**Background**

Machine builders want to put a small robot beside people, without a fence, for jobs such as feeding a press, loading testers and serving cups. They need a six-axis collaborative robot arm that arrives with its parallel gripper and wrist camera, ready to bolt into their machines. We supply the arm; they build the cell and service it on site.

**Goals**

- Payload 5 kg, with gripper and camera counted in it; reach 850 mm.
- Every axis turns a full turn either way, at 180°/s.
- Returns to a taught point within 0.1 mm.
- Grips parts up to 45 mm wide with 100 N.
- When the power is cut at standstill, every axis holds, and the load sinks by less than 40 mm.
- The electronics that drive an axis can be changed without taking the arm apart.
- Mass at most 25 kg, so that it can be lifted into a machine by hand.

**Constraints**

- 4,000 arms a year, at a factory cost of about €7,000 with gripper and camera.
- Mounting: four M8 bolts and two 8 mm dowels, all on a 132 mm circle.
- Tool face: ISO 9409-1-50-4-M6, with an eight-pole M8 socket beside it for the customer's sensors.
- Our control box gives 48 V, 5 A continuously and 12 A for seconds, through a six-pole M23 connector. It runs the arm over RS-485. A second port gives 24 V, 2 A, RS-485 and USB for gripper and camera.
- Indoors, up to 40 °C, with dust and splashes: IP54.
- Safety to ISO 10218-1 and ISO/TS 15066.
- We have turning and milling, grinding, bonding, assembly and a test room. Suppliers within reach weld, bend and print; press, draw and spin sheet; cast by every common method; forge, sinter and extrude; mould plastics and rubber; cut gaskets; wind springs; and populate boards. Gears, motors, bearings and sensors may be bought.

# The design

**What the payload asks of the shoulder**

1. **The level, stretched arm is the load case.** The axes lie 425 and 392.2 mm apart, and the tool face stands 99.6 mm beyond the wrist, so it reaches 917 mm. There, 5 kg asks 5 × 9.81 × 0.917 = 45 Nm of the shoulder. The arm's own weight adds about 59 Nm, an estimate to be tested. That makes 104 Nm.

2. **Two sizes of joint, three of each.** Six different joints would save some mass, but need six sets of tools. The cost aim decides for two. The large joint is rated at 108 Nm with a peak of 150, the small one at 14 and 28. With 3.8 kg in the fingertips, 266 mm from the first wrist axis, the load takes 3.8 × 9.81 × 0.266 = 9.9 Nm. The weight of hand and wrist uses up most of the rest.

**Folding, and full turns**

3. **The arms lie side by side.** The upper arm stands 137.8 mm out from the base axis, and the forearm steps back 131.2 mm. With both in one plane, the tubes would meet long before the elbow folds. Side by side they pass, up to about 160°.

4. **A motor in each joint, and wires through its middle.** Belts from the base would have to cross turning joints. Slip rings cost money and wear. A hollow shaft lets four wires twist instead: the shortest free length is 185 mm in the large joints and 148 mm in the wrist, so a full turn twists them by 1,950 and 2,430°/m. How many turns they last is to be tested; a longer free length would ease them.

**No backlash at the end of a long lever**

5. **Strain wave gears at 101:1.** A planetary gear with 3 arc minutes of play would let the tool face move 0.8 mm. At 180°/s the motor turns at 30 × 101 = 3,030 rpm. The large motor's 1.5 Nm gives 152 Nm before losses, and 108 needs 71% of that. The gear's crossed roller bearing carries the next link.

6. **Wide tubes.** The upper arm is 86 mm across with a 3 mm wall. At 115 Nm its bending moves the tool by at most about 0.4 mm; a 50 mm tube with the same wall would give 2.3 mm. The forearm carries less, so it is 75 mm with 2 mm. Both are extruded 6063-T6, with turned flanges bonded in and clocked by pins.

**Holding without power**

7. **A pin in the path of a star.** Six power-off friction brakes would be heavy and dear. Here a spring lifts a pin in front of a four-armed star on the motor shaft, and a small solenoid holds it down. Four arms let a joint move 90 / 101 = 0.9°; a single arm would allow 3.6°.

8. **The star slips before the gear is hurt.** A wave washer presses it with 450 N between greased faces: 0.15 × 450 × 2 × 0.0163 m = 2.2 Nm, or 222 Nm at the joint. Friction scatters, so a shim is picked for each joint on a torque test, for 200 to 250 Nm (38 to 50 Nm in the wrist).

**Housings, seams and water**

9. **One large housing serves three joints.** At 12,000 a year it is gravity die cast in A356 with a sand core. Milling it from solid would turn most of the block into chips. Lids are moulded in PC-ABS and press a foam ring.

10. **Clamps on the large seams, keyholes at the wrist.** Two half clamps with 15° flanks close a large seam with two screws. Even the forearm's clamp is 89 mm across, too wide for a 76 mm wrist. So eight M3 screws enter keyholes there, and a 14° twist locks them in place for tightening.

11. **The end plate's bearing is bonded.** Warm aluminium would grow away from a press fit.

**The hand**

12. **Two racks on one pinion.** They keep the fingers parallel and centred. The motor's 3.2 Nm on an 8 mm pitch radius gives 3.2 / (2 × 0.008) = 200 N a finger before friction. Racks and pinion are stainless and run in greased ways that drain; motor and board sit in a sealed room below. The camera looks 30° away, past the gripper.

13. **The hand's cable runs outside.** It comes from the control box's second port. The way through the wrist is 6 mm wide. The inner wires take 2.8 mm and this cable 4.8 mm, so they don't fit together. Straps and ties hold a loop for each joint from elbow to wrist.

**Bought**

Gear units, frameless motors, bearings, encoders, solenoids, force sensor, camera module, gripper motor, sockets and fasteners.

**Making**

- Gravity die cast, then machined: housings, elbow bend. The base is also a machined A356 casting.
- Forged, then machined: half clamps, 6061-T6.
- Turned and milled: flanges, end plates, tool flange, gripper body.
- Turned and ground: rotor shafts, 42CrMo4.
- Stamped: brake stars, cable plates. Headed: brake pins.
- Moulded: lids, brake guards, rubber rings. Die-cut: seals and gaskets.
- Extruded: arm tubes, fingertips.

**Assembly and service**

1. Glue the stator into the housing. Build gear, bearings, end plate and rotor on the shaft, and screw this unit in.
2. Add output flange and cable tube, then pin, brake stack, encoder disc, board and cable plate.
3. Bond the flanges into the tubes.
4. Build the arm from the base outward. The two long cables go in first, and tubes and bend slide over them.
5. Stretch on the seam rings, plug in the wires and close the lids.
6. Fit camera, gripper and their outside cable.

For service, a lid comes off with three or four screws. Slots in the cable plate let the wires out sideways, so plate and board come off with the cables left in the arm.

**Check against the brief**

- Reach 850 mm: met, 917 mm to the tool face.
- Payload 5 kg: to be tested. It needs about 104 Nm of the rated 108 with its centre at the tool face. In the fingertips of the stretched arm it needs about 110, and 5 kg on top of the hand about 115. A wrist bent to reach further adds up to about 3 Nm. The last two cases lie over the rating and under the peak, so the controller lowers the permitted load as its centre moves out. At full stretch with the wrist bent, the fingertips may carry 3.8 - (110 + 3 - 108) / (9.81 × 1.08) = 3.3 kg. With the tool face at 850 mm, 67 mm further in, the whole 5 kg stays permitted: hand and load then need about 110 - 5 × 9.81 × 0.067 = 107 Nm.
- Full turn either way: missed at the elbow, where the arm meets itself beyond about 160°, and at some wrist angles. Base and shoulder allow it where the table leaves room for the arm and the cell gives the hand's cable enough slack. There are no hard stops, so software limits the travel. To free elbow and wrist, the links would have to stand further apart or be shorter, at a cost in stiffness or reach. By how much is still to be worked out, and the model doesn't have it; so before release we must ask the buyer whether about 160° at the elbow, and a wrist barred from some angles, will do.
- 180°/s: to be tested; the large motor's back-EMF alone takes 40 of the 48 V, and under a heavy load the limit on the arm's current slows the joints. Whether the 8 V left can drive the current for a full load is to be worked out from the winding's resistance and inductance; if not, it needs fewer turns.
- Return within 0.1 mm: to be tested.
- Grip: 45 mm met, with 50 mm. 100 N to be tested; about 130 N is expected after friction.
- Hold without power: to be tested. Shoulder, elbow and first wrist axis together let a load in the fingertips sink about 30 mm, plus what it falls while the pins rise and what the stars slip as they catch it. Both must fit in the 10 mm left, which a sum has yet to show; stars with more arms would shorten the fall.
- Electronics changed in place: met. Under each lid, cable plate, encoder ring and drive board come off in turn, and a notch brings the ring back to its angle.
- Mass: met, 20.4 kg of the 25 allowed.
- Mounting, tool face and sockets: met, with four holes for M8 and two for 8 mm dowels on 132 mm, the face to ISO 9409-1-50-4-M6, an eight-pole M8 and a six-pole M23.
- Supply: to be tested. The hand takes 1.6 A of its port's 2 A. On the 48 V, one large joint at peak torque and full speed takes 150 × 3.14 / 48 = 9.8 A before losses, and with them perhaps more than the 12 A, so the controller holds the arm's current to 12 A for seconds and 5 A on average, and slows the joints where a heavy load would take more.
- IP54, 40 °C and the safety standards: to be tested.
- Cost: not costed; suppliers' quotes must show whether about €7,000 is kept. Two joint sizes, the shared casting, pin brakes and two-screw seams serve it.

The outside cable is the weak spot, and it stays open. Wound up, its loops bend on 12 to 24 mm where 36 is usual. Either they must be made larger or guided so that they keep to 36, or we must ask the buyer whether changing the cable at set intervals will do. It is a wearing part, freed by two screws, the straps and the ties.

design.py (build123d, millimetres) builds the pieces and their assembly, and ends with product, the parts list, where each made piece names the folder of its shop programs. Its other words: bodies: what moves as one, the first standing still; joins: how the copies of a body hold; joints: a tree, each at 0 in the pose drawn; stops: copies that meet at the end of a range; couples: gears, screws, belts and cables; springs: their two ends; order: each copy with the way it comes from, and how far; show: about six seconds of the product at work; stands: false if it is held, hung or bolted down; mounted: what a wall, door or bench holds; yearly: how many are made in a year; spec: the ratings, loads, sizes and flows of such a product; drives: what moves each axis; tools: tool points with their payload; unit: two parts of one bought reducer or screw; harnesses: wires and cables with their ends, holds and runs, cut to length. Part 1 of 4:

FILE: design.py
"""Six-axis collaborative arm, 850 mm reach and 5 kg payload, with a wrist camera and a parallel gripper."""

import math
from functools import cache

from build123d import *


# Distances between the axes
SHOULDER_HEIGHT = 162.5
UPPER_ARM = 425
FOREARM = 392.2
SHOULDER_OFFSET = 137.8
ELBOW_OFFSET = 131.2
WRIST_1_OFFSET = 126.7
WRIST_2_OFFSET = 99.7
TOOL_OFFSET = 99.6

# Angles of the axes, from the upright arm
POSE = {"base": 0, "shoulder": 21, "elbow": 133, "wrist 1": -37, "wrist 2": -164, "wrist 3": 82}
TRAVEL = 360
RATIO = 101
OPENING = 8

# Fits
LEAD_IN = 0.5
EDGE = 0.3
FIT = 0.01  # off the radius of a pilot
MILLED_FIT = 0.05  # the same, where a face is milled
BOND = 0.03  # off the radius of a bonded seat
CLOSE_BOND = 0.01  # the same, where the seat must centre: the fixed bearing's and the wave generator's
TUBE_GRIP = 0.015  # on the radius of a cable tube's foot
BEARING_SLIP, BEARING_FLOAT = 0.006, 0.3  # on the radius and the depth of the floating bearing's seat, H7
SHAFT_GRIP = 0.005  # on the radius of a shaft in its bearing, k5
DOWEL_GRIP = 0.02  # off the diameter of the hole that a dowel is pressed into
DRILL_POINT = 140
REAM_STOCK = 0.2
CAST_FILLET = 2

# ISO metric screws by their size
PITCH = {2: 0.4, 3: 0.5, 4: 0.7, 6: 1}
CLEARANCE = {2: 2.4, 3: 3.4, 4: 4.5, 6: 6.6}
HEAD = {2: 3.8, 3: 5.5, 4: 7, 6: 10}
COUNTERBORE = {3: 6, 4: 7.5, 6: 11}
KEY = {2: 1.5, 3: 2.5, 4: 3, 6: 5}

# Clamped connections: two flanges with 15 degree backs, drawn together by two half clamps
CLAMP_GAP = 5.9  # from the mating plane to either shoulder
FLANGE_TIP = 2.5
FLANGE_DEPTH = 3
FLANGE_SLOPE = 15
SPIGOT = 4
SOCKET_DEPTH = 5.4
DOWEL_D, DOWEL_L, DOWEL_DEPTH = 5, 8, 5  # the spigot enters before the dowel
DOWEL_PLAY, DOWEL_SLACK = 0.02, 1  # across and along a dowel's radial slot
CLAMP_W = 10.8
CLAMP_SLIT = 1.5
CLAMP_SEAT = 7.5
CLAMP_SCREW, CLAMP_SCREW_L, CLAMP_THREAD = 4, 16, 9.5
BAND_T, BAND_W, BAND_GRIP = 1.9, 11.4, 0.25


class Coupling:
    """One size of clamped connection. The mating plane is z = 0."""

    def __init__(self, name, tip_r, spigot_r, dowel_r):
        self.name, self.tip_r, self.spigot_r, self.dowel_r = name, tip_r, spigot_r, dowel_r
        self.neck_r = tip_r - FLANGE_DEPTH
        self.screw_r = tip_r + 4.5
        self.clamp_r = tip_r + 9.5

    def back(self, r):
        """The thickness of a flange at this radius."""
        return FLANGE_TIP + (self.tip_r - r) * math.tan(math.radians(FLANGE_SLOPE))


WIDE = Coupling("Large", tip_r=46, spigot_r=32, dowel_r=38)
NARROW = Coupling("Forearm", tip_r=35, spigot_r=22, dowel_r=27.5)

# Wrist connections: eight hexagon screws in keyholes
KEY_CIRCLE_R, KEY_COUNT, KEY_START = 31.5, 8, 22.5
KEY_TWIST, KEY_EYE_D = 14, 7.5
KEY_DISC_R, KEY_DISC_T = 36.6, 2.5
KEY_GAP = 7.5  # from the mating plane to the next housing
KEY_NECK_R = 26.5
KEY_SPIGOT_R, KEY_SPIGOT = 27, 3
KEY_SCREW_L, KEY_THREAD = 8, 6.5
WASHER_D, WASHER_T = 7, 0.5
SLIDE_WALL, SLIDE_LIP, SLIDE_PLAY, SLIDE_SLIT = 1.2, 0.8, 0.1, 1
WRIST_BAND_R = 37.9

# Stack under each lid, the same in both sizes of joint
PAD_D, PAD_H = 7, 1.5
BOARD_RISE, PLATE_RISE = 15, 8
BOARD_T = 1.6
POST_STUD, POST_THREAD, POST_AF = 5, 6.5, 5.5
PLATE_T, PLATE_HUB_R, PLATE_ARM = 1.5, 13, 8
GROMMET_HOLE, GROMMET_D, GROMMET_LIP = 6, 8.5, 1.5
EYE_R, EYE_ARM = 4.5, 4
STAR_RISE, STAR_T, STAR_ARMS, STAR_CORNER = 3.2, 1.5, 4, 1.5
SHIM_T, WAVE_T, PRESSURE_T = 0.5, 0.8, 1
PIN_D, PIN_COLLAR_D, PIN_COLLAR_T = 5, 10, 2
PIN_LIFT, PIN_STROKE, PIN_TAIL = 0.5, 3, 15.5  # raised, 12 of the tail stay in the hole, and the star meets the collar 4 above it
PIN_BOSS_D, PIN_HOLE_DEPTH = 10, 16
SPRING_D, SPRING_WIRE, SPRING_COILS, SPRING_FREE, SPRING_FITTED = 4.4, 0.3, 14, 12, 7  # 0.43 N with the pin down, 0.17 N with it up
SPRING_POCKET_D, SPRING_POCKET = PIN_D - REAM_STOCK, PIN_TAIL - PIN_LIFT + SPRING_FITTED
SOLENOID = (7, 13, 14)
SOLENOID_SCREWS, PLUNGER_D, ARMATURE_D, ARMATURE_L, ARMATURE_Z = 9.4, 2, 5, 5, -11
READER = (4, 5, 1.2)
READ_GAP = 0.6
LEAD_CHANNEL = 10  # keeps the motor's leads under the brake star
RING_T, RING_HUB, SET_SCREW_L, SET_POINT_D, RING_NOTCH = 4, 1.1, 5, 0.5, (1, 3)
TUBE_BEARING_W = 4
PLATE_SLOT = 3.6
BUSH_WALL, BUSH_LIP = 1, 2.5
GUARD_T, GUARD_GAP, GUARD_PLAY, GUARD_DRAFT = 1.8, 1.1, 0.2, 0.6
GUARD_EYE_D, GUARD_BORE, GUARD_EYE_H, GUARD_MOUTH, GUARD_NOTCH = 9, 6.6, 3, 4.5, 2

# Seals
FACE_CORD, FACE_GROOVE_W, FACE_GROOVE = 1, 1.5, 0.8
GASKET_T, GASKET_SQUEEZED = 1, 0.8
SEAL_T, SEAL_SQUEEZED, SEAL_W, SEAL_INSET = 3, 2, 3, 0.8

# Lids
LID_WALL, LID_GAP, LID_REBATE = 2.2, 0.8, 0.3
LID_LAND = 2.3  # from the barrel to the inner edge of the land that presses the seal
LID_BEAD, LID_BEAD_H = 1.2, 2.6
LID_NOTCH, LID_FLOOR = 6.6, 2.4
LID_SCREW_L = 6
DRAFT = 1.5


class Joint:
    """One size of joint. z runs from the output to the lid, the side branch along +x, and the two axes cross at the origin."""

    def __init__(self, **sizes):
        vars(self).update(sizes)
        self.inner_r = self.r - self.wall
        self.rim_plane = Plane(Pos(0, 0, self.rim) * Rot(0, -self.slant, 0))
        # From the output flange inward
        self.race = self.spline + self.spline_w
        self.flex = self.outer_ring + self.outer_ring_w
        self.plate = self.flex + self.flex_rim
        self.seat = self.plate + self.plate_t
        self.floor = self.seat + self.seat_t
        # From the deck to the lid
        self.star = self.deck + STAR_RISE
        self.low_clip = self.star - SHIM_T - self.clip_t
        self.high_clip = self.star + STAR_T + WAVE_T + PRESSURE_T
        self.board = self.deck + BOARD_RISE
        self.disc = self.board - READER[2] - READ_GAP
        self.tube_bearing = self.disc - TUBE_BEARING_W
        self.ring = self.board + BOARD_T + READER[2] + READ_GAP
        self.bridge = self.board + BOARD_T + PLATE_RISE
        self.eye_x = self.inner_r - EYE_R
        self.posts = list(self.lid_posts)
        self.pin = Rot(0, 0, self.pin_angle) * Pos(self.pin_r, 0, 0)

    def post(self, angle, z):
        return Rot(0, 0, angle) * Pos(self.post_r, 0, z)

    def lid_seat(self, angle):
        return self.bridge + PLATE_T + self.lid_posts[angle]


# A lid's rows are: height on the axis, slant, radius. A star's arm has one width at the axis and one at its tip.
LARGE = Joint(
    name="Large", r=58, port_r=57, blend=4.5, wall=4, skirt=-63, out=SHOULDER_OFFSET / 2, port=SHOULDER_OFFSET / 2, rim=35.5, slant=21.5,
    lid_rows=[(46, 15, 57.4), (56, 10, 56), (62.5, 8.3, 53.6), (66, 7.7, 49.8), (67.5, 7.5, 44)], post_r=48.5, lid_posts={45: 25, 135: 15, 225: 15, 315: 25},
    # Size 25 hat-type strain wave reducer
    gear_r=55, pitch_r=31.75, spline_r=42.5, spline=-59, spline_w=10, outer_ring=-46, outer_ring_w=19, flex_rim=3, roller=4, o_ring=65, plate_o_ring=90,
    screw=4, screws=12, gear_circle_r=51, gear_screw_l=35, out_circle_r=38, out_screw_l=12, out_floor=5.4, hub_r=44.5, pilot=2,
    # 61806 and 61703 bearings, 85 mm frameless motor, DIN 471 circlips 28 x 1.5
    plate_t=6, seat_t=14, shaft_r=15, bearing_r=21, bearing_w=7, shaft_bore_r=11, cam_r=16.5, tube_r=10, tube_bore_r=7.5, tube_seat_r=8.5, tube_bearing_r=11.5,
    stator_r=42.5, air_r=25, stack=18, end_turns=5, sleeve_r=46.5, cast_bore_r=41, rib=9,
    deck=13, clip_t=1.5, groove_r=13.3, groove_w=1.6, star_r=44.2, star_arm=(17, 3), star_blend=18, pin_r=47, pin_angle=90,
    disc_r=21, ring_r=17, board_r=52.5, board_notch=(44, 40), wire_d=3.2, slot_angle=270, bush_l=9,
    # Cored room in the side branch
    branch_r=53, neck_bore_r=30.5, end_wall=10, branch_rib=44)
SMALL = Joint(
    name="Small", r=38, port_r=37.5, blend=6, wall=3, skirt=-46, out=53.5, port=WRIST_2_OFFSET - 53.5, rim=28, slant=20,
    lid_rows=[(38.5, 11, 37.5), (48.5, 3.5, 36.2), (54, 1.5, 33.8), (56.8, 1, 30), (58, 1, 25)], post_r=30.5, lid_posts={60: 12, 180: 12, 300: 12},
    # Size 14 hat-type strain wave reducer
    gear_r=35, pitch_r=17.8, spline_r=25, spline=-45, spline_w=6, outer_ring=-36, outer_ring_w=13, flex_rim=2.4, roller=2.6, o_ring=37, plate_o_ring=55,
    screw=3, screws=8, gear_circle_r=32, gear_screw_l=25, out_circle_r=22, out_screw_l=10, out_floor=5.5, hub_r=KEY_NECK_R, pilot=1.5,
    # 61804 and 61700 bearings, 50 mm frameless motor, DIN 471 circlips 18 x 1.2
    plate_t=4, seat_t=11, shaft_r=10, bearing_r=16, bearing_w=7, shaft_bore_r=7, cam_r=11, tube_r=6, tube_bore_r=4, tube_seat_r=5, tube_bearing_r=7.5,
    stator_r=25, air_r=14.5, stack=14, end_turns=4.3, sleeve_r=28.5, cast_bore_r=24, rib=8,
    deck=11, clip_t=1.2, groove_r=8.5, groove_w=1.3, star_r=26.2, star_arm=(6, 6), star_blend=4, pin_r=29.2, pin_angle=125,
    disc_r=13.5, ring_r=11.5, board_r=34, board_notch=(27, 22), wire_d=2.8, slot_angle=240, bush_l=5,
    # Cored room in the side branch
    branch_r=34, neck_bore_r=25.5, end_wall=11, branch_rib=0)
LONG_PORT = WRIST_1_OFFSET - SMALL.out
MOUTH_STEP, MOUTH_DEPTH = 0.5, 2  # seat of the large slide ring
AIR_GAP = 0.5
SLOTS, POLES = 18, 16

# Base
BASE_R, BASE_FOOT = 75.5, 14
BASE_H = SHOULDER_HEIGHT - LARGE.out
BASE_BOLT_R, BASE_BOLT_D, BASE_BOLT_SEAT, BASE_SPOT_D = 66, 8.5, 20, 17  # takes an ISO 7089 M8 washer
BASE_POCKET_R, BASE_POCKET_FLOOR, BASE_POCKET_FLARE = 9, 21, 32
BASE_DOWEL_D, BASE_DOWEL_DEPTH = 8, 10
BASE_BORE_R, BASE_TOP_BORE_R, BASE_ROOF = 53, 50, 10
COVER_R, COVER_T, COVER_DEPTH, COVER_SCREW_R = 60.5, 1.5, 4.5, 57
SOCKET_Z, SOCKET_FACE, SOCKET_FLAT_D, SOCKET_THREAD, SOCKET_PITCH = 32, 66, 37, 20, 1.5  # the flat takes a 25 socket wrench
CLIP_AT, CLIP_D, CLIP_W, CLIP_T, CLIP_REACH, CLIP_SCREW_L = 38, 3.5, 8, 0.8, 7, 6

# Arms
UPPER_TUBE_R, UPPER_TUBE_WALL = 43, 3
UPPER_CONE_R, UPPER_CONE = 56, 22
UPPER_SPAN = UPPER_ARM - 2 * LARGE.port
FORE_TUBE_R, FORE_TUBE_WALL = 37.5, 2
FORE_CONE_R, FORE_CONE = 46, 18
CONE_RIM = 2.2
WRIST_COLLAR = 9
INSERT_L, INSERT_WALL, TUBE_SKIM = 18, 3, 0.5
PEG_D, PEG_L, PEG_INSET, UPPER_PEGS, FORE_PEGS = 3, 6, 3, 0, 90  # pins that clock the flanges in their tube, and their angles
BEND_FACE = ELBOW_OFFSET - LARGE.out
BEND_REACH = 66
BEND_RADII = [58, 56.8, 54.6, 51.8, 49.2, 47.2, 46]  # every 15 degrees
BEND_WALL = 3.5
FORE_SPAN = FOREARM - BEND_REACH - SMALL.port

# Tool flange; its face is ISO 9409-1-50-4-M6
TOOL_L = TOOL_OFFSET - SMALL.out
TOOL_R = 37.5
ISO_R, ISO_STEP, ISO_RECESS_D, ISO_RECESS, ISO_CIRCLE_R, ISO_DOWEL_D, ISO_DOWEL_DEPTH = 31.5, 6.5, 31.5, 6.5, 25, 6, 6.5
TOOL_WEB, TOOL_WEB_T, TOOL_PLAY = 22, 4, 0.3
SENSOR_R, SENSOR_T, SENSOR_HUB_R, SENSOR_SCREW_R, SENSOR_PILOT_R, SENSOR_PILOT = 30, 10, 17.5, 12.5, 7, 1.5
SENSOR_LEAD_R, SENSOR_LEAD_D = 22, 5
TOOL_PLATE_T = TOOL_L - TOOL_WEB - TOOL_WEB_T - SENSOR_T
TOOL_SEAL_CORD, TOOL_SEAL_R, TOOL_SEAL_W, TOOL_SEAL_Z = 1.5, 30.6, 2, 0.9
TOOL_BOARD_R, TOOL_POST_R, TOOL_POSTS, SHORT_POST, SHORT_STUD = 26, 21.5, (45, 150, 270), 5, 3.5
M8_Z, M8_FLAT, M8_FLAT_W, M8_THREAD, M8_PITCH = 10, 34, 17, 8, 1  # the flat takes a 10 socket wrench
TOOL_TIE, TIE_SLOT, TIE_BRIDGE = (5, 10), (3.5, 1.5), 3.5  # a bridge in the board for a cable tie

# Wrist camera and gripper; z runs from the tool face, the fingers move along x
CAMERA_BACK, CAMERA_FRONT = -6, 13.5
NOSE_W, NOSE_REACH, NOSE_CORNER = 38, 52, 6
CAMERA_TILT = 30  # away from the gripper, which so stays out of the field
MODULE, MODULE_CORNER = (28, 11, 12), 3.5
CAMERA_BORE_R, CAMERA_FLOOR, CAMERA_WEB, CHANNEL_D, CHANNEL_Z = 15, 2, 5, 3.5, 8.6
OUTLET, OUTLET_Z, OUTLET_FLAT, OUTLET_SCREWS = (8, 23, 13), 6.5, 35, 16
OUTLET_SOCKET_D, OUTLET_SOCKET_L, OUTLET_HOLE = 8, 6, 6
SERVICE_ANGLE, SERVICE_Z = 70, 7
HAND_PILOT_R, HAND_PILOT, HAND_PEG_DEPTH = 28, 3.5, 3.5
HAND_GASKET_R, HAND_GASKET_T, HAND_GASKET_SQUEEZED = 36.3, 0.5, 0.4
HAND_BASE, WAIST_R, WAIST_FROM, WAIST_TO, HEAD_R, HEAD_FROM, HEAD_TOP, HEAD_FLATS = 41, 24, 56, 78, 34, 91, 111, 62
FOOT_BLEND, WAIST_BLEND, HEAD_BLEND = 8, 12, 4
PANEL, PANEL_Z, PANEL_X, PANEL_CORNER = (20, 10), 25, 35.5, 3
HAND_SCREW_R, HAND_SCREW_ANGLES, HAND_SCREW_SEAT = 33, (30, 150, 210, 330), 37
WINDOW_X, WINDOW_Y, WINDOW_CORNER = 24.5, 10, 2.6  # the screws' recesses are open to the side
FLUTE_D = 8  # lets a screw and a straight driver past the head
HAND_ROOM, MOTOR_BORE_R, MOTOR_FACE = 33, 18, 96
MOTOR_R, MOTOR_L, MOTOR_PILOT_R, MOTOR_SCREW_X, MOTOR_SCREW_SEAT, MOTOR_SHAFT_D, MOTOR_FLAT = 16, 52, 8, 13, 102, 6, 0.5
MOTOR_PILOT, MOTOR_RING, MOTOR_CORD, MOTOR_GROOVE_R, MOTOR_GROOVE_W = 5, 13.5, 1.5, 6.8, 2
HAND_POST_X, HAND_BOARD_R, HAND_BOARD_HOLE = 22, 26.5, 12
STROKE = 25
MODULE_M, TEETH, BACKLASH = 0.8, 20, 0.05
PINION_R = MODULE_M * TEETH / 2
RACK_FLOOR, RACK_BACK, RACK_PLAY = 102, 21.5, 0.015
RACK_PITCH = math.pi * MODULE_M
RACK_GAPS = [k * RACK_PITCH for k in range(-11, 2)]
RACK_FROM, RACK_TO = RACK_GAPS[0] - RACK_PITCH / 2, RACK_GAPS[-1] + RACK_PITCH / 2
LUG_FROM, LUG_TO, LUG_Y, LUG_BACK, LUG_SCREWS, LUG_CORNER = -22, -3, 11, 18, (-19, -9), 2
CAP_T = 3
CAP_SCREWS = [(25, 0), (0, 25), (-25, 0), (0, -25)]
FINGER_Z = HEAD_TOP + CAP_T + 0.3
FINGER_W, HOLDER_H, HOLDER_T, FOOT_T, FOOT_CORNER = 21, 17, 10, 7, 5.5
FOOT_BACK = 24
TIP_L, TIP_T, TONGUE_L, TONGUE_T, PAD_T = 32, 7, 10, 4, 1.5

# The gripper's cable and its straps
CABLE_D, STRAP_T, STRAP_W = 4.8, 1.5, 7
STRAP_HEAD, STRAP_HEAD_OFFSET = (4, 9, 10), 10
MOUNT_FOOT, MOUNT_T, MOUNT_BRIDGE, MOUNT_H, MOUNT_SLOT = 12.5, 1, 6, 3.2, (1.2, 3)


# ---------------------------------------------------------------- features that many pieces share

UP = (Align.CENTER, Align.CENTER, Align.MIN)
DOWN = (Align.CENTER, Align.CENTER, Align.MAX)
FLIP = Rot(180, 0, 0)
BEHIND = Plane(origin=(0, 0, 0), x_dir=(-1, 0, 0), z_dir=(0, 1, 0))


def corners(outline):
    """The points of an outline; a third number at a point is its chamfer."""
    points = []
    for before, here, after in zip(outline[-1:] + outline[:-1], outline, outline[1:] + outline[:1]):
        if len(here) == 2:
            points.append(here)
            continue
        for other in (before, after):
            share = here[2] / math.dist(here[:2], other[:2])
            points.append((here[0] + (other[0] - here[0]) * share, here[1] + (other[1] - here[1]) * share))
    return points


def section(outline, plane=Plane.XZ, rounded=()):
    """The sketch of a turned outline of (radius, z), with a casting's fillet at some of its points."""
    with BuildSketch(plane) as sketch:
        Polygon(*corners(outline), align=None)
        for at in rounded:
            fillet(sketch.vertices().sort_by_distance(at)[0], CAST_FILLET)
    return sketch.sketch


def ring_outline(inner, outer, low, high, edge=0):
    return [(r, z, edge) if edge else (r, z) for r, z in ((inner, low), (outer, low), (outer, high), (inner, high))]


@cache
def ring(inner, outer, low, high, edge=0):
    with BuildPart() as part:
        revolve(section(ring_outline(inner, outer, low, high, edge)), Axis.Z)
    return part.part


def point_length(d):
    return d / 2 / math.tan(math.radians(DRILL_POINT / 2))


@cache
def blind_hole(d, depth, drill_d, drill_depth):
    """A hole along -z, and the drilled hole that goes on under it."""
    with BuildPart() as hole:
        revolve(section([(0, 0), (d / 2, 0), (d / 2, -depth), (drill_d / 2, -depth), (drill_d / 2, -drill_depth), (0, -drill_depth - point_length(drill_d))]), Axis.Z)
    return hole.part


def tapped(size, depth):
    add(blind_hole(size, depth, size - PITCH[size], depth + 2 * PITCH[size]), mode=Mode.SUBTRACT)


def reamed(d, depth):
    add(blind_hole(d, depth, round(d) - REAM_STOCK, depth + 0.7), mode=Mode.SUBTRACT)


def bored(d, depth):
    Cylinder(d / 2, depth, align=DOWN, mode=Mode.SUBTRACT)


def dowel_slot(at, d, depth):
    """The floor of a slot that is as wide as its dowel, and longer along x: it clocks, and leaves the centring to the pilot."""
    with BuildSketch(Plane(at).offset(-depth)) as slot:
        SlotCenterToCenter(DOWEL_SLACK, d + DOWEL_PLAY)
    return slot.sketch


def clamp_slot(c, face=0):
    return dowel_slot(Pos(c.dowel_r, 0, face) * FLIP, DOWEL_D, SPIGOT)


def circle(r, count, start=0):
    return [(r * math.cos(a), r * math.sin(a)) for a in (math.radians(start + 360 * k / count) for k in range(count))]


def at_angles(r, angles):
    return [circle(r, 1, a)[0] for a in angles]


def screw_circle(j, r):
    return circle(r, j.screws, 180 / j.screws)


KEY_SCREWS = circle(KEY_CIRCLE_R, KEY_COUNT, KEY_START)


def port_frame(port):
    """The face of a side branch; z points out of it."""
    return Pos(port, 0, 0) * Rot(0, 90, 0)


def flange_edge(c, face, way):
    """A clamp flange from its face to the root of its neck; way is the side that the piece lies on."""
    return [(c.tip_r, face, EDGE), (c.tip_r, face + way * FLANGE_TIP), (c.neck_r, face + way * c.back(c.neck_r))]


def male_end(c, face=0):
    return [(c.spigot_r - FIT, face - SPIGOT, LEAD_IN), (c.spigot_r - FIT, face), *flange_edge(c, face, 1)]


def female_outline(c, bore_r, shoulder_r):
    """The neck and flange that stand on a casting's shoulder, with the socket for the next piece's spigot."""
    return [(bore_r, -SOCKET_DEPTH), (c.spigot_r, -SOCKET_DEPTH), (c.spigot_r, 0, LEAD_IN), *flange_edge(c, 0, -1), (c.neck_r, -CLAMP_GAP),
            (shoulder_r, -CLAMP_GAP), (shoulder_r, -CLAMP_GAP - 1), (bore_r, -CLAMP_GAP - 1)]


def keyhole_end(face=0):
    return [(KEY_SPIGOT_R - FIT, face - KEY_SPIGOT, LEAD_IN), (KEY_SPIGOT_R - FIT, face), (KEY_DISC_R, face, EDGE), (KEY_DISC_R, face + KEY_DISC_T, EDGE), (KEY_NECK_R, face + KEY_DISC_T)]


def keyholes(face=0, count=KEY_COUNT):
    with BuildSketch(Plane.XY.offset(face)) as sketch:
        with PolarLocations(0, count, KEY_START):
            SlotArc(Edge.make_circle(KEY_CIRCLE_R, start_angle=0, end_angle=KEY_TWIST), CLEARANCE[3])
        with PolarLocations(KEY_CIRCLE_R, count, KEY_START + KEY_TWIST):
            Circle(KEY_EYE_D / 2)
    return sketch.sketch


# ---------------------------------------------------------------- joint: housing and lid


@cache
def housing_skin(j, port, stock=0):
    """Barrel, side branch and the blend between them, cut on the lid's plane."""
    with BuildPart() as skin:
        with Locations((0, 0, j.skirt - stock)):
            Cylinder(j.r, 3 * j.r, rotation=(0, 0, 180), align=UP)
        with BuildSketch(Plane.YZ):
            Circle(j.port_r)
        extrude(amount=port + stock - (CLAMP_GAP if j is LARGE else 0))
        fillet([e for e in skin.edges() if e.geom_type not in (GeomType.LINE, GeomType.CIRCLE)], j.blend)
        split(bisect_by=j.rim_plane.offset(stock), keep=Keep.BOTTOM)
    return skin.part


@cache
def housing_room(j, port, stock=0, wash=0):
    """What the sand core leaves free: the side branch, the pockets round the stator's sleeve and the room under the lid"""
    inside = port - j.end_wall
    start = 0 if j is LARGE else j.r + j.wall
    branch = [(j.neck_bore_r, inside), (j.branch_r, inside), (j.branch_r, start), (j.neck_bore_r, start)] if inside > start else []
    outline = [(0, 0), (0, port + j.wall), (j.neck_bore_r, port + j.wall), *branch[:4 if start else 3], *([(j.neck_bore_r, 0)] if start else [])]
    with BuildPart() as room:
        revolve(section(outline, Plane(origin=(0, 0, 0), x_dir=(0, 0, -1), z_dir=(0, -1, 0)), branch[1:3 if start else 2]), Axis.X)
        barrel = [(0, j.floor), (j.inner_r - wash, j.floor), (j.inner_r - wash, j.floor + 2 * j.r), (0, j.floor + 2 * j.r)]
        revolve(section(barrel, BEHIND, barrel[1:2]), Axis.Z)
        with Locations((0, 0, j.floor)):
            Cylinder(j.r, j.r, rotation=(0, 0, 180), align=DOWN, mode=Mode.SUBTRACT)
            if j.branch_rib:
                Box(2 * (inside + 2), j.branch_rib, j.r, align=DOWN, mode=Mode.SUBTRACT)
        # The stator's sleeve, tied to the wall by a rib under each post and under the brake pin
        foot = [(0, j.floor - 1), (j.inner_r, j.floor - 1), (j.inner_r, j.floor), (j.sleeve_r, j.floor), (j.sleeve_r, j.deck - PAD_H), (0, j.deck - PAD_H)]
        revolve(section(foot, BEHIND, foot[3:4]), Axis.Z, mode=Mode.SUBTRACT)
        with BuildSketch(Plane.XY.offset(j.floor)) as ribs:
            Circle(j.sleeve_r)
            for angle, width in [*((a, j.rib) for a in j.posts), (j.pin_angle, PIN_BOSS_D + 1)]:
                with Locations(Rot(0, 0, angle)):
                    Rectangle(j.r - 1, width, align=(Align.MIN, Align.CENTER))
            fillet([v for v in ribs.vertices() if abs(math.hypot(v.X, v.Y) - j.sleeve_r) < 0.01 and is_corner(ribs.face(), v)], CAST_FILLET)
        extrude(amount=j.deck - PAD_H - j.floor, mode=Mode.SUBTRACT)
        with Locations((0, 0, j.stack / 2 - 1)):
            Box(j.sleeve_r + 1, LEAD_CHANNEL, j.deck, align=(Align.MIN, Align.CENTER, Align.MIN))
        with BuildSketch(Plane.XY.offset(j.deck - PAD_H)):
            with Locations(*at_angles(j.post_r, j.posts)):
                Circle(PAD_D / 2)
            with Locations(j.pin):
                Circle(PIN_COLLAR_D / 2)
        extrude(amount=PAD_H + stock, mode=Mode.SUBTRACT)
        with Locations((0, 0, j.skirt - j.wall)):
            Cylinder(j.cast_bore_r, j.deck + j.wall + stock - j.skirt + j.wall, align=UP)
    return room.part


def housing_bore(j):
    """Gear seat and stator bore, cut in one clamping"""
    mouth = [(j.gear_r + MOUTH_STEP, j.skirt), (j.gear_r + MOUTH_STEP, j.skirt + MOUTH_DEPTH), (j.gear_r, j.skirt + MOUTH_DEPTH)] if j is LARGE else [(j.gear_r + LEAD_IN, j.skirt), (j.gear_r, j.skirt + LEAD_IN)]
    return [(0, j.skirt), *mouth, (j.gear_r, j.seat), (j.stator_r, j.seat, LEAD_IN), (j.stator_r, j.stack / 2), (0, j.stack / 2)]


def wrist_socket():
    """The bore that takes a wrist flange's spigot"""
    return [(0, 0), (KEY_SPIGOT_R + LEAD_IN, 0), (KEY_SPIGOT_R, -LEAD_IN), (KEY_SPIGOT_R, -SOCKET_DEPTH), (0, -SOCKET_DEPTH)]


@cache
def make_housing(j, port):
    face = Plane(port_frame(port))
    across = Plane(origin=face.origin, x_dir=face.x_dir, z_dir=-face.y_dir)
    with BuildPart() as housing:
        add(housing_skin(j, port))
        add(housing_room(j, port), mode=Mode.SUBTRACT)
        revolve(section(housing_bore(j)), Axis.Z, mode=Mode.SUBTRACT)
        if j is LARGE:
            revolve(section(female_outline(WIDE, j.neck_bore_r, WIDE.tip_r), across), Axis.X)
            with Locations(face * Pos(WIDE.dowel_r, 0)):
                reamed(DOWEL_D - DOWEL_GRIP, DOWEL_DEPTH)
        else:
            revolve(section(wrist_socket(), across), Axis.X, mode=Mode.SUBTRACT)
            with Locations(face), Locations(*KEY_SCREWS):
                tapped(3, KEY_THREAD)
        with Locations(Pos(0, 0, j.seat) * FLIP), Locations(*screw_circle(j, j.gear_circle_r)):
            tapped(j.screw, gear_thread(j))
        with Locations(*[j.post(a, j.deck) for a in j.posts]):
            tapped(3, POST_THREAD)
        with Locations(j.pin * Pos(0, 0, j.deck)):
            bored(SPRING_POCKET_D, SPRING_POCKET)
            bored(PIN_D, PIN_HOLE_DEPTH)
    return housing.part


def gear_thread(j):
    return math.ceil(j.outer_ring + j.gear_screw_l - j.seat + 1)


def slanted(z, slant, r):
    """The section of a barrel on a slanted plane."""
    with BuildSketch(Plane(Pos(0, 0, z) * Rot(0, -slant, 0))) as sketch:
        Ellipse(r / math.cos(math.radians(slant)), r)
    return sketch.sketch


def over_rim(j, height):
    return j.rim + height / math.cos(math.radians(j.slant))


def lid_foot(j):
    return over_rim(j, LID_GAP)


def lid_slots(j, width, lift):
    """Slots that run outward from each screw, at that height over its standoff."""
    return [(Plane(j.post(a, j.lid_seat(a) + lift)) * Pos(j.r / 4, 0) * SlotCenterToCenter(j.r / 2, width, mode=Mode.PRIVATE)).face() for a in j.posts]


@cache
def lid_outside(j):
    foot = lid_foot(j)
    with BuildPart() as body:
        loft([slanted(*row) for row in [(foot, j.slant, j.r), *j.lid_rows]])
        loft([slanted(foot, j.slant, j.r + LID_BEAD), slanted(foot + LID_BEAD_H, j.slant, j.r + LID_BEAD - 0.1)], ruled=True)
    notches = [Solid.extrude_taper(slot, (0, 0, j.r / 2), -DRAFT) for slot in lid_slots(j, LID_NOTCH, LID_FLOOR)]
    return body.part.cut(*notches)


@cache
def lid_inside(j):
    """The room under the lid, drafted from the seal's land upward, and the rebate for the seal, less the four or three bosses"""
    sinks = [(0, 1), (0.2, 1), (0.6, 0.8), (0.92, 0.4), (1, 0.1)]
    rows = [(z - LID_WALL * down, slant, r - LID_WALL * inward) for (z, slant, r), (down, inward) in zip(j.lid_rows, sinks)]
    land, lean = over_rim(j, SEAL_SQUEEZED), math.tan(math.radians(DRAFT))
    with BuildPart() as room:
        loft([slanted(*row) for row in [(lid_foot(j) - 1, j.slant, j.r - LID_WALL), *rows]])
        loft([slanted(land + rise, j.slant, j.r - LID_LAND - rise * lean) for rise in (-1, 2 * j.r)], ruled=True, mode=Mode.INTERSECT)
        loft([slanted(z, j.slant, j.r - LID_REBATE) for z in (lid_foot(j) - 2, land)], ruled=True)
    bosses = [Solid.extrude_taper(slot, (0, 0, j.r / 2), -DRAFT) for slot in lid_slots(j, LID_NOTCH + 2 * LID_WALL - 1, 0)]
    return room.part.cut(*bosses)


def lid_holes(j):
    return [j.post(a, j.lid_seat(a) - 0.5) * Solid.make_cylinder(CLEARANCE[3] / 2, LID_FLOOR + 1) for a in j.posts]


@cache
def make_lid(j):
    outside, inside, holes = lid_outside(j), lid_inside(j), lid_holes(j)
    with BuildPart() as lid:
        add(outside)
        add([inside, *holes], mode=Mode.SUBTRACT)
    return lid.part


@cache
def make_lid_seal(j):
    stretch, r = 1 / math.cos(math.radians(j.slant)), j.r - SEAL_INSET
    with BuildPart() as seal:
        with BuildSketch():
            Ellipse(r * stretch, r)
            Ellipse((r - SEAL_W) * stretch, r - SEAL_W, mode=Mode.SUBTRACT)
        extrude(amount=SEAL_T)
    return seal.part


# ---------------------------------------------------------------- joint: turned pieces


def bearing_relief(j):
    return j.bearing_r - 1.6


def output_flange_outline(j):
    face = -j.out
    end = male_end(WIDE, face) + [(WIDE.neck_r, face + CLAMP_GAP - EDGE), (j.hub_r, face + CLAMP_GAP - EDGE)] if j is LARGE else keyhole_end(face)
    bottom, pocket, seat = flange_foot(j), j.spline - j.bearing_w - BEARING_FLOAT, j.bearing_r + BEARING_SLIP
    return [(j.tube_seat_r, bottom, EDGE), *end, (j.hub_r, j.spline + j.pilot, EDGE), (j.spline_r, j.spline + j.pilot, EDGE), (j.spline_r, j.spline),
            (seat, j.spline, LEAD_IN), (seat, pocket), (bearing_relief(j), pocket), (bearing_relief(j), tube_shoulder(j)), (j.tube_seat_r, tube_shoulder(j), EDGE)]


def flange_foot(j):
    return -j.out - (SPIGOT if j is LARGE else KEY_SPIGOT)


def tube_shoulder(j):
    return j.spline - j.bearing_w - BEARING_FLOAT - LEAD_IN


@cache
def make_output_flange(j):
    with BuildPart() as flange:
        revolve(section(output_flange_outline(j)), Axis.Z)
        with Locations(Pos(0, 0, j.spline - j.out_floor) * FLIP), Locations(*screw_circle(j, j.out_circle_r)):
            bored(CLEARANCE[j.screw], j.out_floor)
            Cylinder(COUNTERBORE[j.screw] / 2, 2 * j.out_floor, align=UP, mode=Mode.SUBTRACT)
        if j is LARGE:
            extrude(clamp_slot(WIDE, -j.out), SPIGOT, mode=Mode.SUBTRACT)
        else:
            extrude(keyholes(-j.out), KEY_DISC_T, mode=Mode.SUBTRACT)
    return flange.part


def cable_tube_outline(j):
    """Its foot is pressed into the output flange. Its head slides in a bearing in the rotor shaft, right under the encoder ring."""
    foot, head, low, step, top = j.tube_seat_r + TUBE_GRIP, j.tube_seat_r - SHAFT_GRIP, flange_foot(j) + 0.1, j.tube_bearing - LEAD_IN, j.ring + RING_T
    return [(j.tube_bore_r, low, 0.2), (foot, low, EDGE), (foot, tube_shoulder(j)), (j.tube_r, tube_shoulder(j)), (j.tube_r, step), (head, step), (head, top, EDGE), (j.tube_bore_r, top, EDGE)]


@cache
def make_cable_tube(j):
    """The notch takes the point of the encoder ring's screw, so that the ring goes back on at the same angle."""
    with BuildPart() as tube:
        revolve(section(cable_tube_outline(j)), Axis.Z)
        with Locations((-j.tube_bore_r, 0, j.ring + RING_T)):
            Box(j.tube_r, *RING_NOTCH, align=DOWN, mode=Mode.SUBTRACT)
    return tube.part


def end_plate_outline(j):
    r, seat, hub, lip = j.gear_r - FIT, j.bearing_r + CLOSE_BOND, j.bearing_r + 3, j.plate + j.bearing_w
    return [(seat, j.plate, LEAD_IN), (r, j.plate, EDGE), (r, j.seat, LEAD_IN), (hub, j.seat), (hub, lip + 1.3, EDGE),
            (bearing_relief(j), lip + 1.3), (bearing_relief(j), lip), (seat, lip)]


def plate_groove_r(j):
    return (j.plate_o_ring + FACE_CORD) / 2


@cache
def make_end_plate(j):
    """An O-ring lies in each face, inside the circle of screws."""
    inner, outer = plate_groove_r(j) - FACE_GROOVE_W / 2, plate_groove_r(j) + FACE_GROOVE_W / 2
    with BuildPart() as plate:
        revolve(section(end_plate_outline(j)), Axis.Z)
        for low in (j.plate, j.seat - FACE_GROOVE):
            revolve(section(ring_outline(inner, outer, low, low + FACE_GROOVE)), Axis.Z, mode=Mode.SUBTRACT)
        with Locations((0, 0, j.seat)), Locations(*screw_circle(j, j.gear_circle_r)):
            bored(CLEARANCE[j.screw], j.plate_t)
    return plate.part


def shaft_seats(j):
    """From the output to the lid: radius, and where it ends. Bearing, wave generator, collar, web, bearing, rotor, brake, encoder disc."""
    return [(j.shaft_r + SHAFT_GRIP, j.spline), (j.cam_r - CLOSE_BOND, j.race + 0.5), (j.cam_r + 1, j.race + 4), (j.cam_r, j.plate), (j.shaft_r + SHAFT_GRIP, -j.stack / 2 - 1),
            (j.shaft_r - 0.5 - BOND, j.stack / 2 + 2), (j.shaft_r - 1 - BOND, disc_foot(j)), (j.shaft_r - 1.5 - BOND, j.disc)]


def disc_foot(j):
    return j.high_clip + j.clip_t + 1.5


def clip_grooves(j):
    """Each circlip bears on the flank away from the brake."""
    return j.low_clip, j.high_clip + j.clip_t - j.groove_w


def rotor_shaft_outline(j):
    seats = shaft_seats(j)
    starts = [j.spline - j.bearing_w] + [z for _, z in seats]
    outline = [(j.shaft_bore_r, starts[0], EDGE)]
    for k, (r, end) in enumerate(seats):
        outline.append((r, starts[k], 0.2) if k < 3 else (r, starts[k]))
        if k == 6:
            for low in clip_grooves(j):
                outline += [(r, low), (j.groove_r, low), (j.groove_r, low + j.groove_w), (r, low + j.groove_w)]
        outline.append((r, end, 0.2) if k >= 2 else (r, end))
    seat = j.tube_bearing_r - SHAFT_GRIP
    return outline + [(seat, j.disc, EDGE), (seat, j.tube_bearing), (j.shaft_bore_r, j.tube_bearing)]


@cache
def make_rotor_shaft(j):
    with BuildPart() as shaft:
        revolve(section(rotor_shaft_outline(j)), Axis.Z)
    return shaft.part


def brake_pin_outline():
    r, collar = PIN_D / 2 - 0.02, PIN_COLLAR_D / 2
    return [(0, -PIN_TAIL), (r, -PIN_TAIL, EDGE), (r, 0), (collar, 0, 0.2), (collar, PIN_COLLAR_T, 0.2), (0, PIN_COLLAR_T)]


@cache
def make_brake_pin():
    with BuildPart() as pin:
        revolve(section(brake_pin_outline()), Axis.Z)
    return pin.part


def make_brake_spring():
    return ring(SPRING_D / 2 - SPRING_WIRE, SPRING_D / 2, 0, SPRING_FITTED)


# ---------------------------------------------------------------- joint: flat and moulded pieces


def star_bore_r(j):
    return j.shaft_r - 0.95


@cache
def make_brake_star(j):
    """The arms of the large star taper: their tips are light, and they bend along their whole length when one meets the pin at speed"""
    root, tip = (width / 2 for width in j.star_arm)
    hub_r, reach = j.shaft_r + 5, math.sqrt(j.star_r ** 2 - (tip - STAR_CORNER) ** 2)
    with BuildPart() as star:
        with BuildSketch() as blank:
            Circle(hub_r)
            with PolarLocations(0, STAR_ARMS, 45 + j.pin_angle):
                Polygon((0, -root), (reach, -tip), (reach, tip), (0, root), align=None)
            fillet([v for v in blank.vertices() if math.hypot(v.X, v.Y) > hub_r + 1], STAR_CORNER)
            fillet([v for v in blank.vertices() if is_corner(blank.face(), v)], j.star_blend)
            Circle(star_bore_r(j), mode=Mode.SUBTRACT)
        extrude(amount=STAR_T)
    return star.part


@cache
def make_cable_plate(j):
    """Holds both cables of the board in grommets. The slots let the wires out sideways, so that plate and board come off with the cables left in."""
    with BuildPart() as plate:
        with BuildSketch() as blank:
            Circle(PLATE_HUB_R)
            for angle, reach, width in [*((a, j.post_r, PLATE_ARM) for a in j.posts), (j.pin_angle, j.pin_r - 1, PLATE_ARM - 2), (0, j.eye_x, EYE_ARM)]:
                with Locations(Rot(0, 0, angle) * Pos(reach / 2, 0)):
                    SlotCenterToCenter(reach, width)
            with Locations(j.pin):
                SlotCenterToCenter(SOLENOID_SCREWS, SOLENOID[0] + 0.4, rotation=90)
            with Locations((j.eye_x, 0)):
                Circle(EYE_R)
            fillet([v for v in blank.vertices() if is_corner(blank.face(), v)], 1)
            for x, reach, angle in ((0, PLATE_HUB_R, j.slot_angle), (j.eye_x, EYE_R, 0)):
                with Locations((x, 0)):
                    Circle(GROMMET_HOLE / 2, mode=Mode.SUBTRACT)
                    Rectangle(reach + 1, PLATE_SLOT, rotation=angle, align=(Align.MIN, Align.CENTER), mode=Mode.SUBTRACT)
            fillet([v for v in blank.vertices() if is_corner(blank.face(), v)], 0.6)
            with Locations(*at_angles(j.post_r, j.posts)):
                Circle(CLEARANCE[3] / 2, mode=Mode.SUBTRACT)
            with Locations(j.pin):
                Circle(PLUNGER_D / 2 + 0.3, mode=Mode.SUBTRACT)
                with GridLocations(0, SOLENOID_SCREWS, 1, 2):
                    Circle(CLEARANCE[2] / 2, mode=Mode.SUBTRACT)
        extrude(amount=PLATE_T)
    return plate.part


def is_corner(face, vertex):
    at = Vector(vertex)
    ways = [e.tangent_at(t) for e in face.edges() for t in (0, 1) if (e.position_at(t) - at).length < 1e-4]
    return ways[0].cross(ways[1]).length > 0.05


@cache
def make_drive_board(j):
    """Round, with a notch for the wires from the side branch and one for the solenoid."""
    with BuildPart() as board:
        with BuildSketch() as blank:
            Circle(j.board_r)
            with Locations((j.board_notch[0], 0)):
                RectangleRounded(j.r, j.board_notch[1], 3, align=(Align.MIN, Align.CENTER), mode=Mode.SUBTRACT)
            with Locations(j.pin * Pos(-SOLENOID[0] / 2 - 1, 0)):
                RectangleRounded(j.r, SOLENOID[1] + 2, 1.5, align=(Align.MIN, Align.CENTER), mode=Mode.SUBTRACT)
            Circle(j.tube_r + 0.7, mode=Mode.SUBTRACT)
            with Locations(*at_angles(j.post_r, j.posts)):
                Circle(1.6, mode=Mode.SUBTRACT)
        extrude(amount=BOARD_T)
    return board.part


def guard_arc(j, half_angle):
    return SlotArc(Edge.make_circle(j.star_r + GUARD_GAP + GUARD_T / 2, start_angle=-half_angle, end_angle=half_angle), GUARD_T, mode=Mode.PRIVATE).face()


@cache
def make_brake_guard(j):
    """Keeps the wires of the side branch off the brake star. It slips over two standoffs and stands between the stator's sleeve and the board; its top is z = 0."""
    angle, height = j.posts[0], BOARD_RISE + PAD_H - GUARD_PLAY
    wall, band = guard_arc(j, angle - math.degrees((PAD_D + GUARD_T) / 2 / j.post_r)), guard_arc(j, angle)
    with BuildPart() as guard:
        extrude(wall, height, dir=(0, 0, -1), taper=GUARD_DRAFT)
        extrude(band, GUARD_EYE_H, dir=(0, 0, -1), taper=GUARD_DRAFT)
        with Locations(j.post(angle, 0), j.post(-angle, 0)):
            Cylinder(GUARD_EYE_D / 2, GUARD_EYE_H, align=DOWN)
            bored(GUARD_BORE, GUARD_EYE_H)
            Box(GUARD_EYE_D, GUARD_MOUTH, GUARD_EYE_H, align=(Align.MIN, Align.CENTER, Align.MAX), mode=Mode.SUBTRACT)
        with Locations((j.star_r, 0, -height)):
            Box(j.r, LEAD_CHANNEL, GUARD_NOTCH, align=UP, mode=Mode.SUBTRACT)
    return guard.part


# ---------------------------------------------------------------- joint: bought units


@cache
def make_ring_gear(j):
    groove = j.o_ring / 2
    with BuildPart() as gear:
        revolve(section([(j.pitch_r + 0.05, j.spline), (groove - 0.1, j.spline), (groove - 0.1, j.spline + FACE_GROOVE), (groove + 1.25, j.spline + FACE_GROOVE), (groove + 1.25, j.spline),
                         (j.spline_r - FIT, j.spline, LEAD_IN), (j.spline_r - FIT, j.race), (j.pitch_r + 0.05, j.race)]), Axis.Z)
        with Locations(Pos(0, 0, j.spline) * FLIP), Locations(*screw_circle(j, j.out_circle_r)):
            bored(j.screw, j.spline_w)
    return gear.part


def roller_track(j, play):
    middle, r = j.outer_ring + j.outer_ring_w / 2, j.spline_r + 0.5 + play
    return [(r, middle - j.roller), (r + j.roller, middle), (r, middle + j.roller)]


@cache
def make_inner_race(j):
    with BuildPart() as race:
        revolve(section([(j.pitch_r + 1.2, j.race), (j.spline_r + 0.5, j.race), *roller_track(j, 0), (j.spline_r + 0.5, j.flex - 1), (j.pitch_r + 1.2, j.flex - 1)]), Axis.Z)
    return race.part


@cache
def make_outer_race(j):
    bore = j.spline_r + 0.55
    with BuildPart() as race:
        revolve(section([(j.gear_r - FIT, j.flex), (j.gear_r - FIT, j.outer_ring, LEAD_IN), (bore, j.outer_ring), *roller_track(j, 0.05), (bore, j.flex)]), Axis.Z)
        with Locations((0, 0, j.flex)), Locations(*screw_circle(j, j.gear_circle_r)):
            bored(CLEARANCE[j.screw], j.outer_ring_w)
    return race.part


@cache
def make_flexspline(j):
    bore, rim, web = j.pitch_r - 0.6, j.spline_r + 2, j.plate - 0.5
    with BuildPart() as hat:
        revolve(section([(bore, j.spline + 0.5), (j.pitch_r, j.spline + 0.5), (j.pitch_r, web - 0.6), (rim, web - 0.6), (rim, j.flex), (j.gear_r - FIT, j.flex),
                         (j.gear_r - FIT, j.plate), (rim, j.plate), (rim, web), (bore, web)]), Axis.Z)
        with Locations((0, 0, j.plate)), Locations(*screw_circle(j, j.gear_circle_r)):
            bored(CLEARANCE[j.screw], j.flex_rim)
    return hat.part


@cache
def make_wave_generator(j):
    """The cam in its flexible ball bearing."""
    r, low, high = j.pitch_r - 0.65, j.spline + 1, j.race + 0.5
    ball = (high - low) / 2
    with BuildPart() as cam:
        revolve(section(ring_outline(j.cam_r, r, low, high, EDGE)), Axis.Z)
        for z in (low, high - 1):
            revolve(section(ring_outline(r - ball - 1, r - 1, z, z + 1)), Axis.Z, mode=Mode.SUBTRACT)
    return cam.part


@cache
def make_stator(j):
    bore, coil = j.air_r + AIR_GAP, j.cast_bore_r - 1
    with BuildPart() as stator:
        revolve(section(ring_outline(bore, j.stator_r - BOND, -j.stack / 2, j.stack / 2, EDGE)), Axis.Z)
        with BuildSketch():
            with PolarLocations((bore + 1.5 + coil) / 2, SLOTS):
                Rectangle(coil - bore - 2, 2 * math.pi * (bore + 1.5) / SLOTS - 0.6)
        extrude(amount=j.stack / 2 + j.end_turns, both=True)
    return stator.part


@cache
def make_rotor(j):
    magnet = 2.5
    with BuildPart() as rotor:
        revolve(section(ring_outline(j.shaft_r - 0.5, j.air_r, -j.stack / 2 - 1, j.stack / 2 + 1, EDGE)), Axis.Z)
        with PolarLocations(j.air_r, POLES):
            Box(2 * magnet, 0.8, 2 * j.stack, mode=Mode.SUBTRACT)
    return rotor.part


def make_bearing_inner(j):
    return ring(j.shaft_r, j.shaft_r + 1.9, 0, j.bearing_w, EDGE)


def make_bearing_outer(j):
    return ring(j.shaft_r + 1.95, j.bearing_r, 0, j.bearing_w, EDGE)


def make_tube_bearing_inner(j):
    return ring(j.tube_seat_r, (j.tube_seat_r + j.tube_bearing_r) / 2 - 0.05, 0, TUBE_BEARING_W, 0.15)


def make_tube_bearing_outer(j):
    return ring((j.tube_seat_r + j.tube_bearing_r) / 2, j.tube_bearing_r, 0, TUBE_BEARING_W, 0.15)

@cache
def make_circlip(j):
    with BuildPart() as clip:
        with BuildSketch():
            with Locations((-0.4, 0)):
                Circle(j.shaft_r + 1.2)
            with Locations((j.shaft_r + 0.5, 0)):
                RectangleRounded(4.6, 9, 1.5)
            Circle(j.groove_r, mode=Mode.SUBTRACT)
            Rectangle(j.r, 1.5, align=(Align.MIN, Align.CENTER), mode=Mode.SUBTRACT)
            with Locations((j.shaft_r + 1, 2.6), (j.shaft_r + 1, -2.6)):
                Circle(0.9, mode=Mode.SUBTRACT)
        extrude(amount=j.clip_t)
    return clip.part


def make_brake_washer(j, thickness):
    return ring(j.shaft_r - 0.95, j.shaft_r + 3.5, 0, thickness)


@cache
def make_solenoid():
    """Hangs under the cable plate."""
    with BuildPart() as solenoid:
        Box(*SOLENOID, align=DOWN)
        bored(PLUNGER_D + 0.1, SOLENOID[2])
        with Locations((0, 0, ARMATURE_Z + ARMATURE_L + PIN_STROKE)):
            bored(ARMATURE_D + 0.1, ARMATURE_L + PIN_STROKE)
        with GridLocations(0, SOLENOID_SCREWS, 1, 2):
            bored(2, 4)
    return solenoid.part


@cache
def make_plunger():
    """Drawn out, on the brake pin; its tail can be pressed by hand."""
    reach = BOARD_RISE + BOARD_T + PLATE_RISE - PIN_LIFT - PIN_COLLAR_T
    with BuildPart() as plunger:
        with Locations((0, 0, -reach)):
            Cylinder(PLUNGER_D / 2, reach + PLATE_T + 2, align=UP)
        with Locations((0, 0, ARMATURE_Z)):
            Cylinder(ARMATURE_D / 2, ARMATURE_L, align=UP)
    return plunger.part


@cache
def make_encoder_disc(j):
    hub = j.shaft_r + 1
    with BuildPart() as disc:
        revolve(section([(j.shaft_r - 1.5, disc_foot(j), EDGE), (hub, disc_foot(j)), (hub, j.disc - 0.6), (j.disc_r, j.disc - 0.6), (j.disc_r, j.disc), (j.shaft_r - 1.5, j.disc)]), Axis.Z)
    return disc.part


def set_screw_seat(j):
    """The radius of the ring screw's back, when its cone bears on both edges of the notch."""
    edge = RING_NOTCH[0] / 2
    return math.sqrt((j.tube_seat_r - 2 * FIT) ** 2 - edge ** 2) - (edge - SET_POINT_D / 2) + SET_SCREW_L


def set_screw_frame(j, r):
    return Pos(-r, 0, j.ring + RING_T / 2) * Rot(0, -90, 0)


@cache
def make_magnet_ring(j):
    """Its hub stands on the inner ring of the tube's bearing, which sets the gap to the sensor."""
    bore, hub, top = j.tube_seat_r + SHAFT_GRIP, j.tube_seat_r + RING_HUB, j.ring + RING_T
    with BuildPart() as magnets:
        revolve(section([(bore, j.disc, EDGE), (hub, j.disc), (hub, j.ring), (j.ring_r, j.ring, 0.2), (j.ring_r, top, 0.2), (bore, top, 0.2)]), Axis.Z)
        with Locations(set_screw_frame(j, j.ring_r)):
            bored(2, j.ring_r)
    return magnets.part


@cache
def make_read_head():
    with BuildPart() as head:
        Box(*READER, align=UP)
    return head.part


@cache
def make_grommet(j):
    lip, waist = GROMMET_D / 2, GROMMET_HOLE / 2
    with BuildPart() as grommet:
        revolve(section([(j.wire_d / 2, -GROMMET_LIP), (lip, -GROMMET_LIP, LEAD_IN), (lip, 0), (waist, 0), (waist, PLATE_T), (lip, PLATE_T),
                         (lip, PLATE_T + GROMMET_LIP, LEAD_IN), (j.wire_d / 2, PLATE_T + GROMMET_LIP)]), Axis.Z)
    return grommet.part


@cache
def make_cable_bush(j):
    """Keeps the twisting wires off the mouth of the output flange."""
    r, bore = j.tube_bore_r - BOND, j.tube_bore_r - BUSH_WALL
    with BuildPart() as bush:
        revolve(section([(bore, -BUSH_WALL, 0.6), (r + BUSH_LIP, -BUSH_WALL), (r + BUSH_LIP, 0), (r, 0), (r, j.bush_l - BUSH_WALL, EDGE), (bore, j.bush_l - BUSH_WALL, EDGE)]), Axis.Z)
    return bush.part


# ---------------------------------------------------------------- standard parts


@cache
def make_cap_screw(size, length):
    """ISO 4762"""
    with BuildPart() as screw:
        revolve(section([(0, -length), (size / 2, -length, 0.12 * size), (size / 2, 0), (HEAD[size] / 2, 0), (HEAD[size] / 2, size, 0.1 * size), (0, size)]), Axis.Z)
        with BuildSketch(Plane.XY.offset(size)):
            RegularPolygon(KEY[size] / 2, 6, major_radius=False)
        extrude(amount=-0.55 * size, mode=Mode.SUBTRACT)
    return screw.part


@cache
def make_button_screw(size, length):
    """ISO 7380"""
    r, height = 0.95 * size, 0.55 * size
    with BuildPart() as screw:
        revolve(section([(0, -length), (size / 2, -length, 0.12 * size), (size / 2, 0), (r, 0), (r, 0.15 * height), (0.8 * r, 0.6 * height), (0.45 * r, height), (0, height)]), Axis.Z)
        with BuildSketch(Plane.XY.offset(height)):
            RegularPolygon((KEY[size] - 0.5) / 2, 6, major_radius=False)
        extrude(amount=-0.35 * size, mode=Mode.SUBTRACT)
    return screw.part


@cache
def make_sunk_screw(size, length):
    """ISO 10642"""
    r = 1.12 * size
    with BuildPart() as screw:
        revolve(section([(0, -length), (size / 2, -length, 0.1 * size), (size / 2, size / 2 - r), (r, 0), (0, 0)]), Axis.Z)
        with BuildSketch():
            RegularPolygon((KEY[size] - 0.5) / 2, 6, major_radius=False)
        extrude(amount=-0.44 * size, mode=Mode.SUBTRACT)
    return screw.part


@cache
def make_set_screw(size, length):
    """ISO 4027"""
    with BuildPart() as screw:
        revolve(section([(0, -length), (size / 2, -length, (size - SET_POINT_D) / 2), (size / 2, 0), (0, 0)]), Axis.Z)
        with BuildSketch():
            RegularPolygon(0.225 * size, 6, major_radius=False)
        extrude(amount=-0.75 * size, mode=Mode.SUBTRACT)
    return screw.part


@cache
def make_wrist_screw():
    """M3 hexagon screw with a captive washer."""
    with BuildPart() as screw:
        revolve(section([(0, WASHER_T - KEY_SCREW_L), (1.5, WASHER_T - KEY_SCREW_L, EDGE), (1.5, 0), (WASHER_D / 2, 0), (WASHER_D / 2, WASHER_T), (0, WASHER_T)]), Axis.Z)
        with BuildSketch(Plane.XY.offset(WASHER_T)):
            RegularPolygon(POST_AF / 2, 6, major_radius=False)
        extrude(amount=2)
    return screw.part


def standoff_depth(length):
    return min(length - 1, 6)


@cache
def make_standoff(length, stud=POST_STUD):
    """M3 hexagon standoff, with a stud below and a thread above."""
    with BuildPart() as standoff:
        with BuildSketch():
            RegularPolygon(POST_AF / 2, 6, major_radius=False, rotation=30)
        extrude(amount=length)
        Cylinder(1.5, stud, align=DOWN)
        with Locations((0, 0, length)):
            bored(3, standoff_depth(length))
    return standoff.part


@cache
def make_dowel(d, length):
    """ISO 2338"""
    with BuildPart() as dowel:
        revolve(section([(0, 0), (d / 2, 0, min(LEAD_IN, d / 10)), (d / 2, length, min(LEAD_IN, d / 10)), (0, length)]), Axis.Z)
    return dowel.part


@cache
def make_o_ring(bore, cord):
    with BuildPart() as o_ring:
        Torus((bore + cord) / 2, cord / 2)
    return o_ring.part


# ---------------------------------------------------------------- clamps and seam rings


def clamp_outline(c):
    """The section of a clamp; its groove bears on the backs of both flanges"""
    inner, root, half = c.neck_r + 0.6, c.tip_r + 0.4, CLAMP_W / 2
    return [(inner, -half), (c.clamp_r, -half), (c.clamp_r, half, LEAD_IN), (inner, half), (inner, c.back(inner)), (root, c.back(root)), (root, -c.back(root)), (inner, -c.back(inner))]


def clamp_recess(c):
    """The floor of the recess for a screw's head, which is open outward"""
    with BuildSketch(Plane((c.screw_r, CLAMP_SEAT, 0), x_dir=(1, 0, 0), z_dir=(0, 1, 0))) as recess:
        SlotCenterPoint((3, 0), (6, 0), COUNTERBORE[CLAMP_SCREW])
    return recess.sketch


@cache
def make_half_clamp(c):
    """Both halves are alike: one end is recessed and the other tapped"""
    with BuildPart() as half:
        revolve(section(clamp_outline(c)), Axis.Z, 180)
        split(bisect_by=Plane.XZ.offset(-CLAMP_SLIT / 2), keep=Keep.BOTTOM)
        with Locations(Pos(c.screw_r, CLAMP_SEAT, 0) * Rot(-90, 0, 0)):
            bored(CLEARANCE[CLAMP_SCREW], CLAMP_SEAT)
        extrude(clamp_recess(c), c.clamp_r, mode=Mode.SUBTRACT)
        with Locations(Pos(-c.screw_r, CLAMP_SLIT / 2, 0) * Rot(90, 0, 0)):
            tapped(CLAMP_SCREW, CLAMP_THREAD)
    return half.part


def make_flat_ring(c):
    """Moulded smaller than the clamp that it grips."""
    return ring(c.clamp_r - BAND_GRIP, c.clamp_r + BAND_T, -BAND_W / 2, BAND_W / 2, EDGE)


def make_wrist_flat_ring():
    return ring(KEY_DISC_R - BAND_GRIP, WRIST_BAND_R, 0.2, KEY_GAP - SLIDE_PLAY - SLIDE_LIP)


def slide_ring_outline(j):
    if j is LARGE:
        bore, r, low, high = j.hub_r + SLIDE_PLAY, j.gear_r + MOUTH_STEP + 0.05, j.skirt - SLIDE_PLAY, j.skirt + MOUTH_DEPTH
        return [(bore, low), (r, low), (r, high, EDGE), (bore, high, EDGE)]
    top, bore = KEY_GAP - SLIDE_PLAY, KEY_DISC_R - SLIDE_WALL
    return [(bore, KEY_DISC_T), (KEY_DISC_R, KEY_DISC_T, EDGE), (KEY_DISC_R, top - SLIDE_LIP), (WRIST_BAND_R, top - SLIDE_LIP), (WRIST_BAND_R, top), (bore, top)]


@cache
def make_slide_ring(j):
    with BuildPart() as slide:
        revolve(section(slide_ring_outline(j)), Axis.Z)
        if j is SMALL:  # slit, so that it opens over the flange once the screws are tight
            Box(j.r + 1, SLIDE_SLIT, 2 * KEY_GAP, align=(Align.MIN, Align.CENTER, Align.MIN), mode=Mode.SUBTRACT)
    return slide.part


# ---------------------------------------------------------------- base

BASE_BOLTS = circle(BASE_BOLT_R, 4, 45)
BASE_DOWELS = circle(BASE_BOLT_R, 2)
COVER_START, COVER_Z = 22.5, COVER_DEPTH - GASKET_SQUEEZED - COVER_T
COVER_SCREWS = circle(COVER_SCREW_R, 4, COVER_START)
SOCKET_FRAME = Pos(0, SOCKET_FACE, SOCKET_Z) * Rot(-90, 0, 0)
CLIP_FRAME = Pos(0, CLIP_AT, BASE_H - BASE_ROOF) * FLIP
CLIP_EYE = Pos(CLIP_REACH, 0, CLIP_D / 2 + CLIP_T)
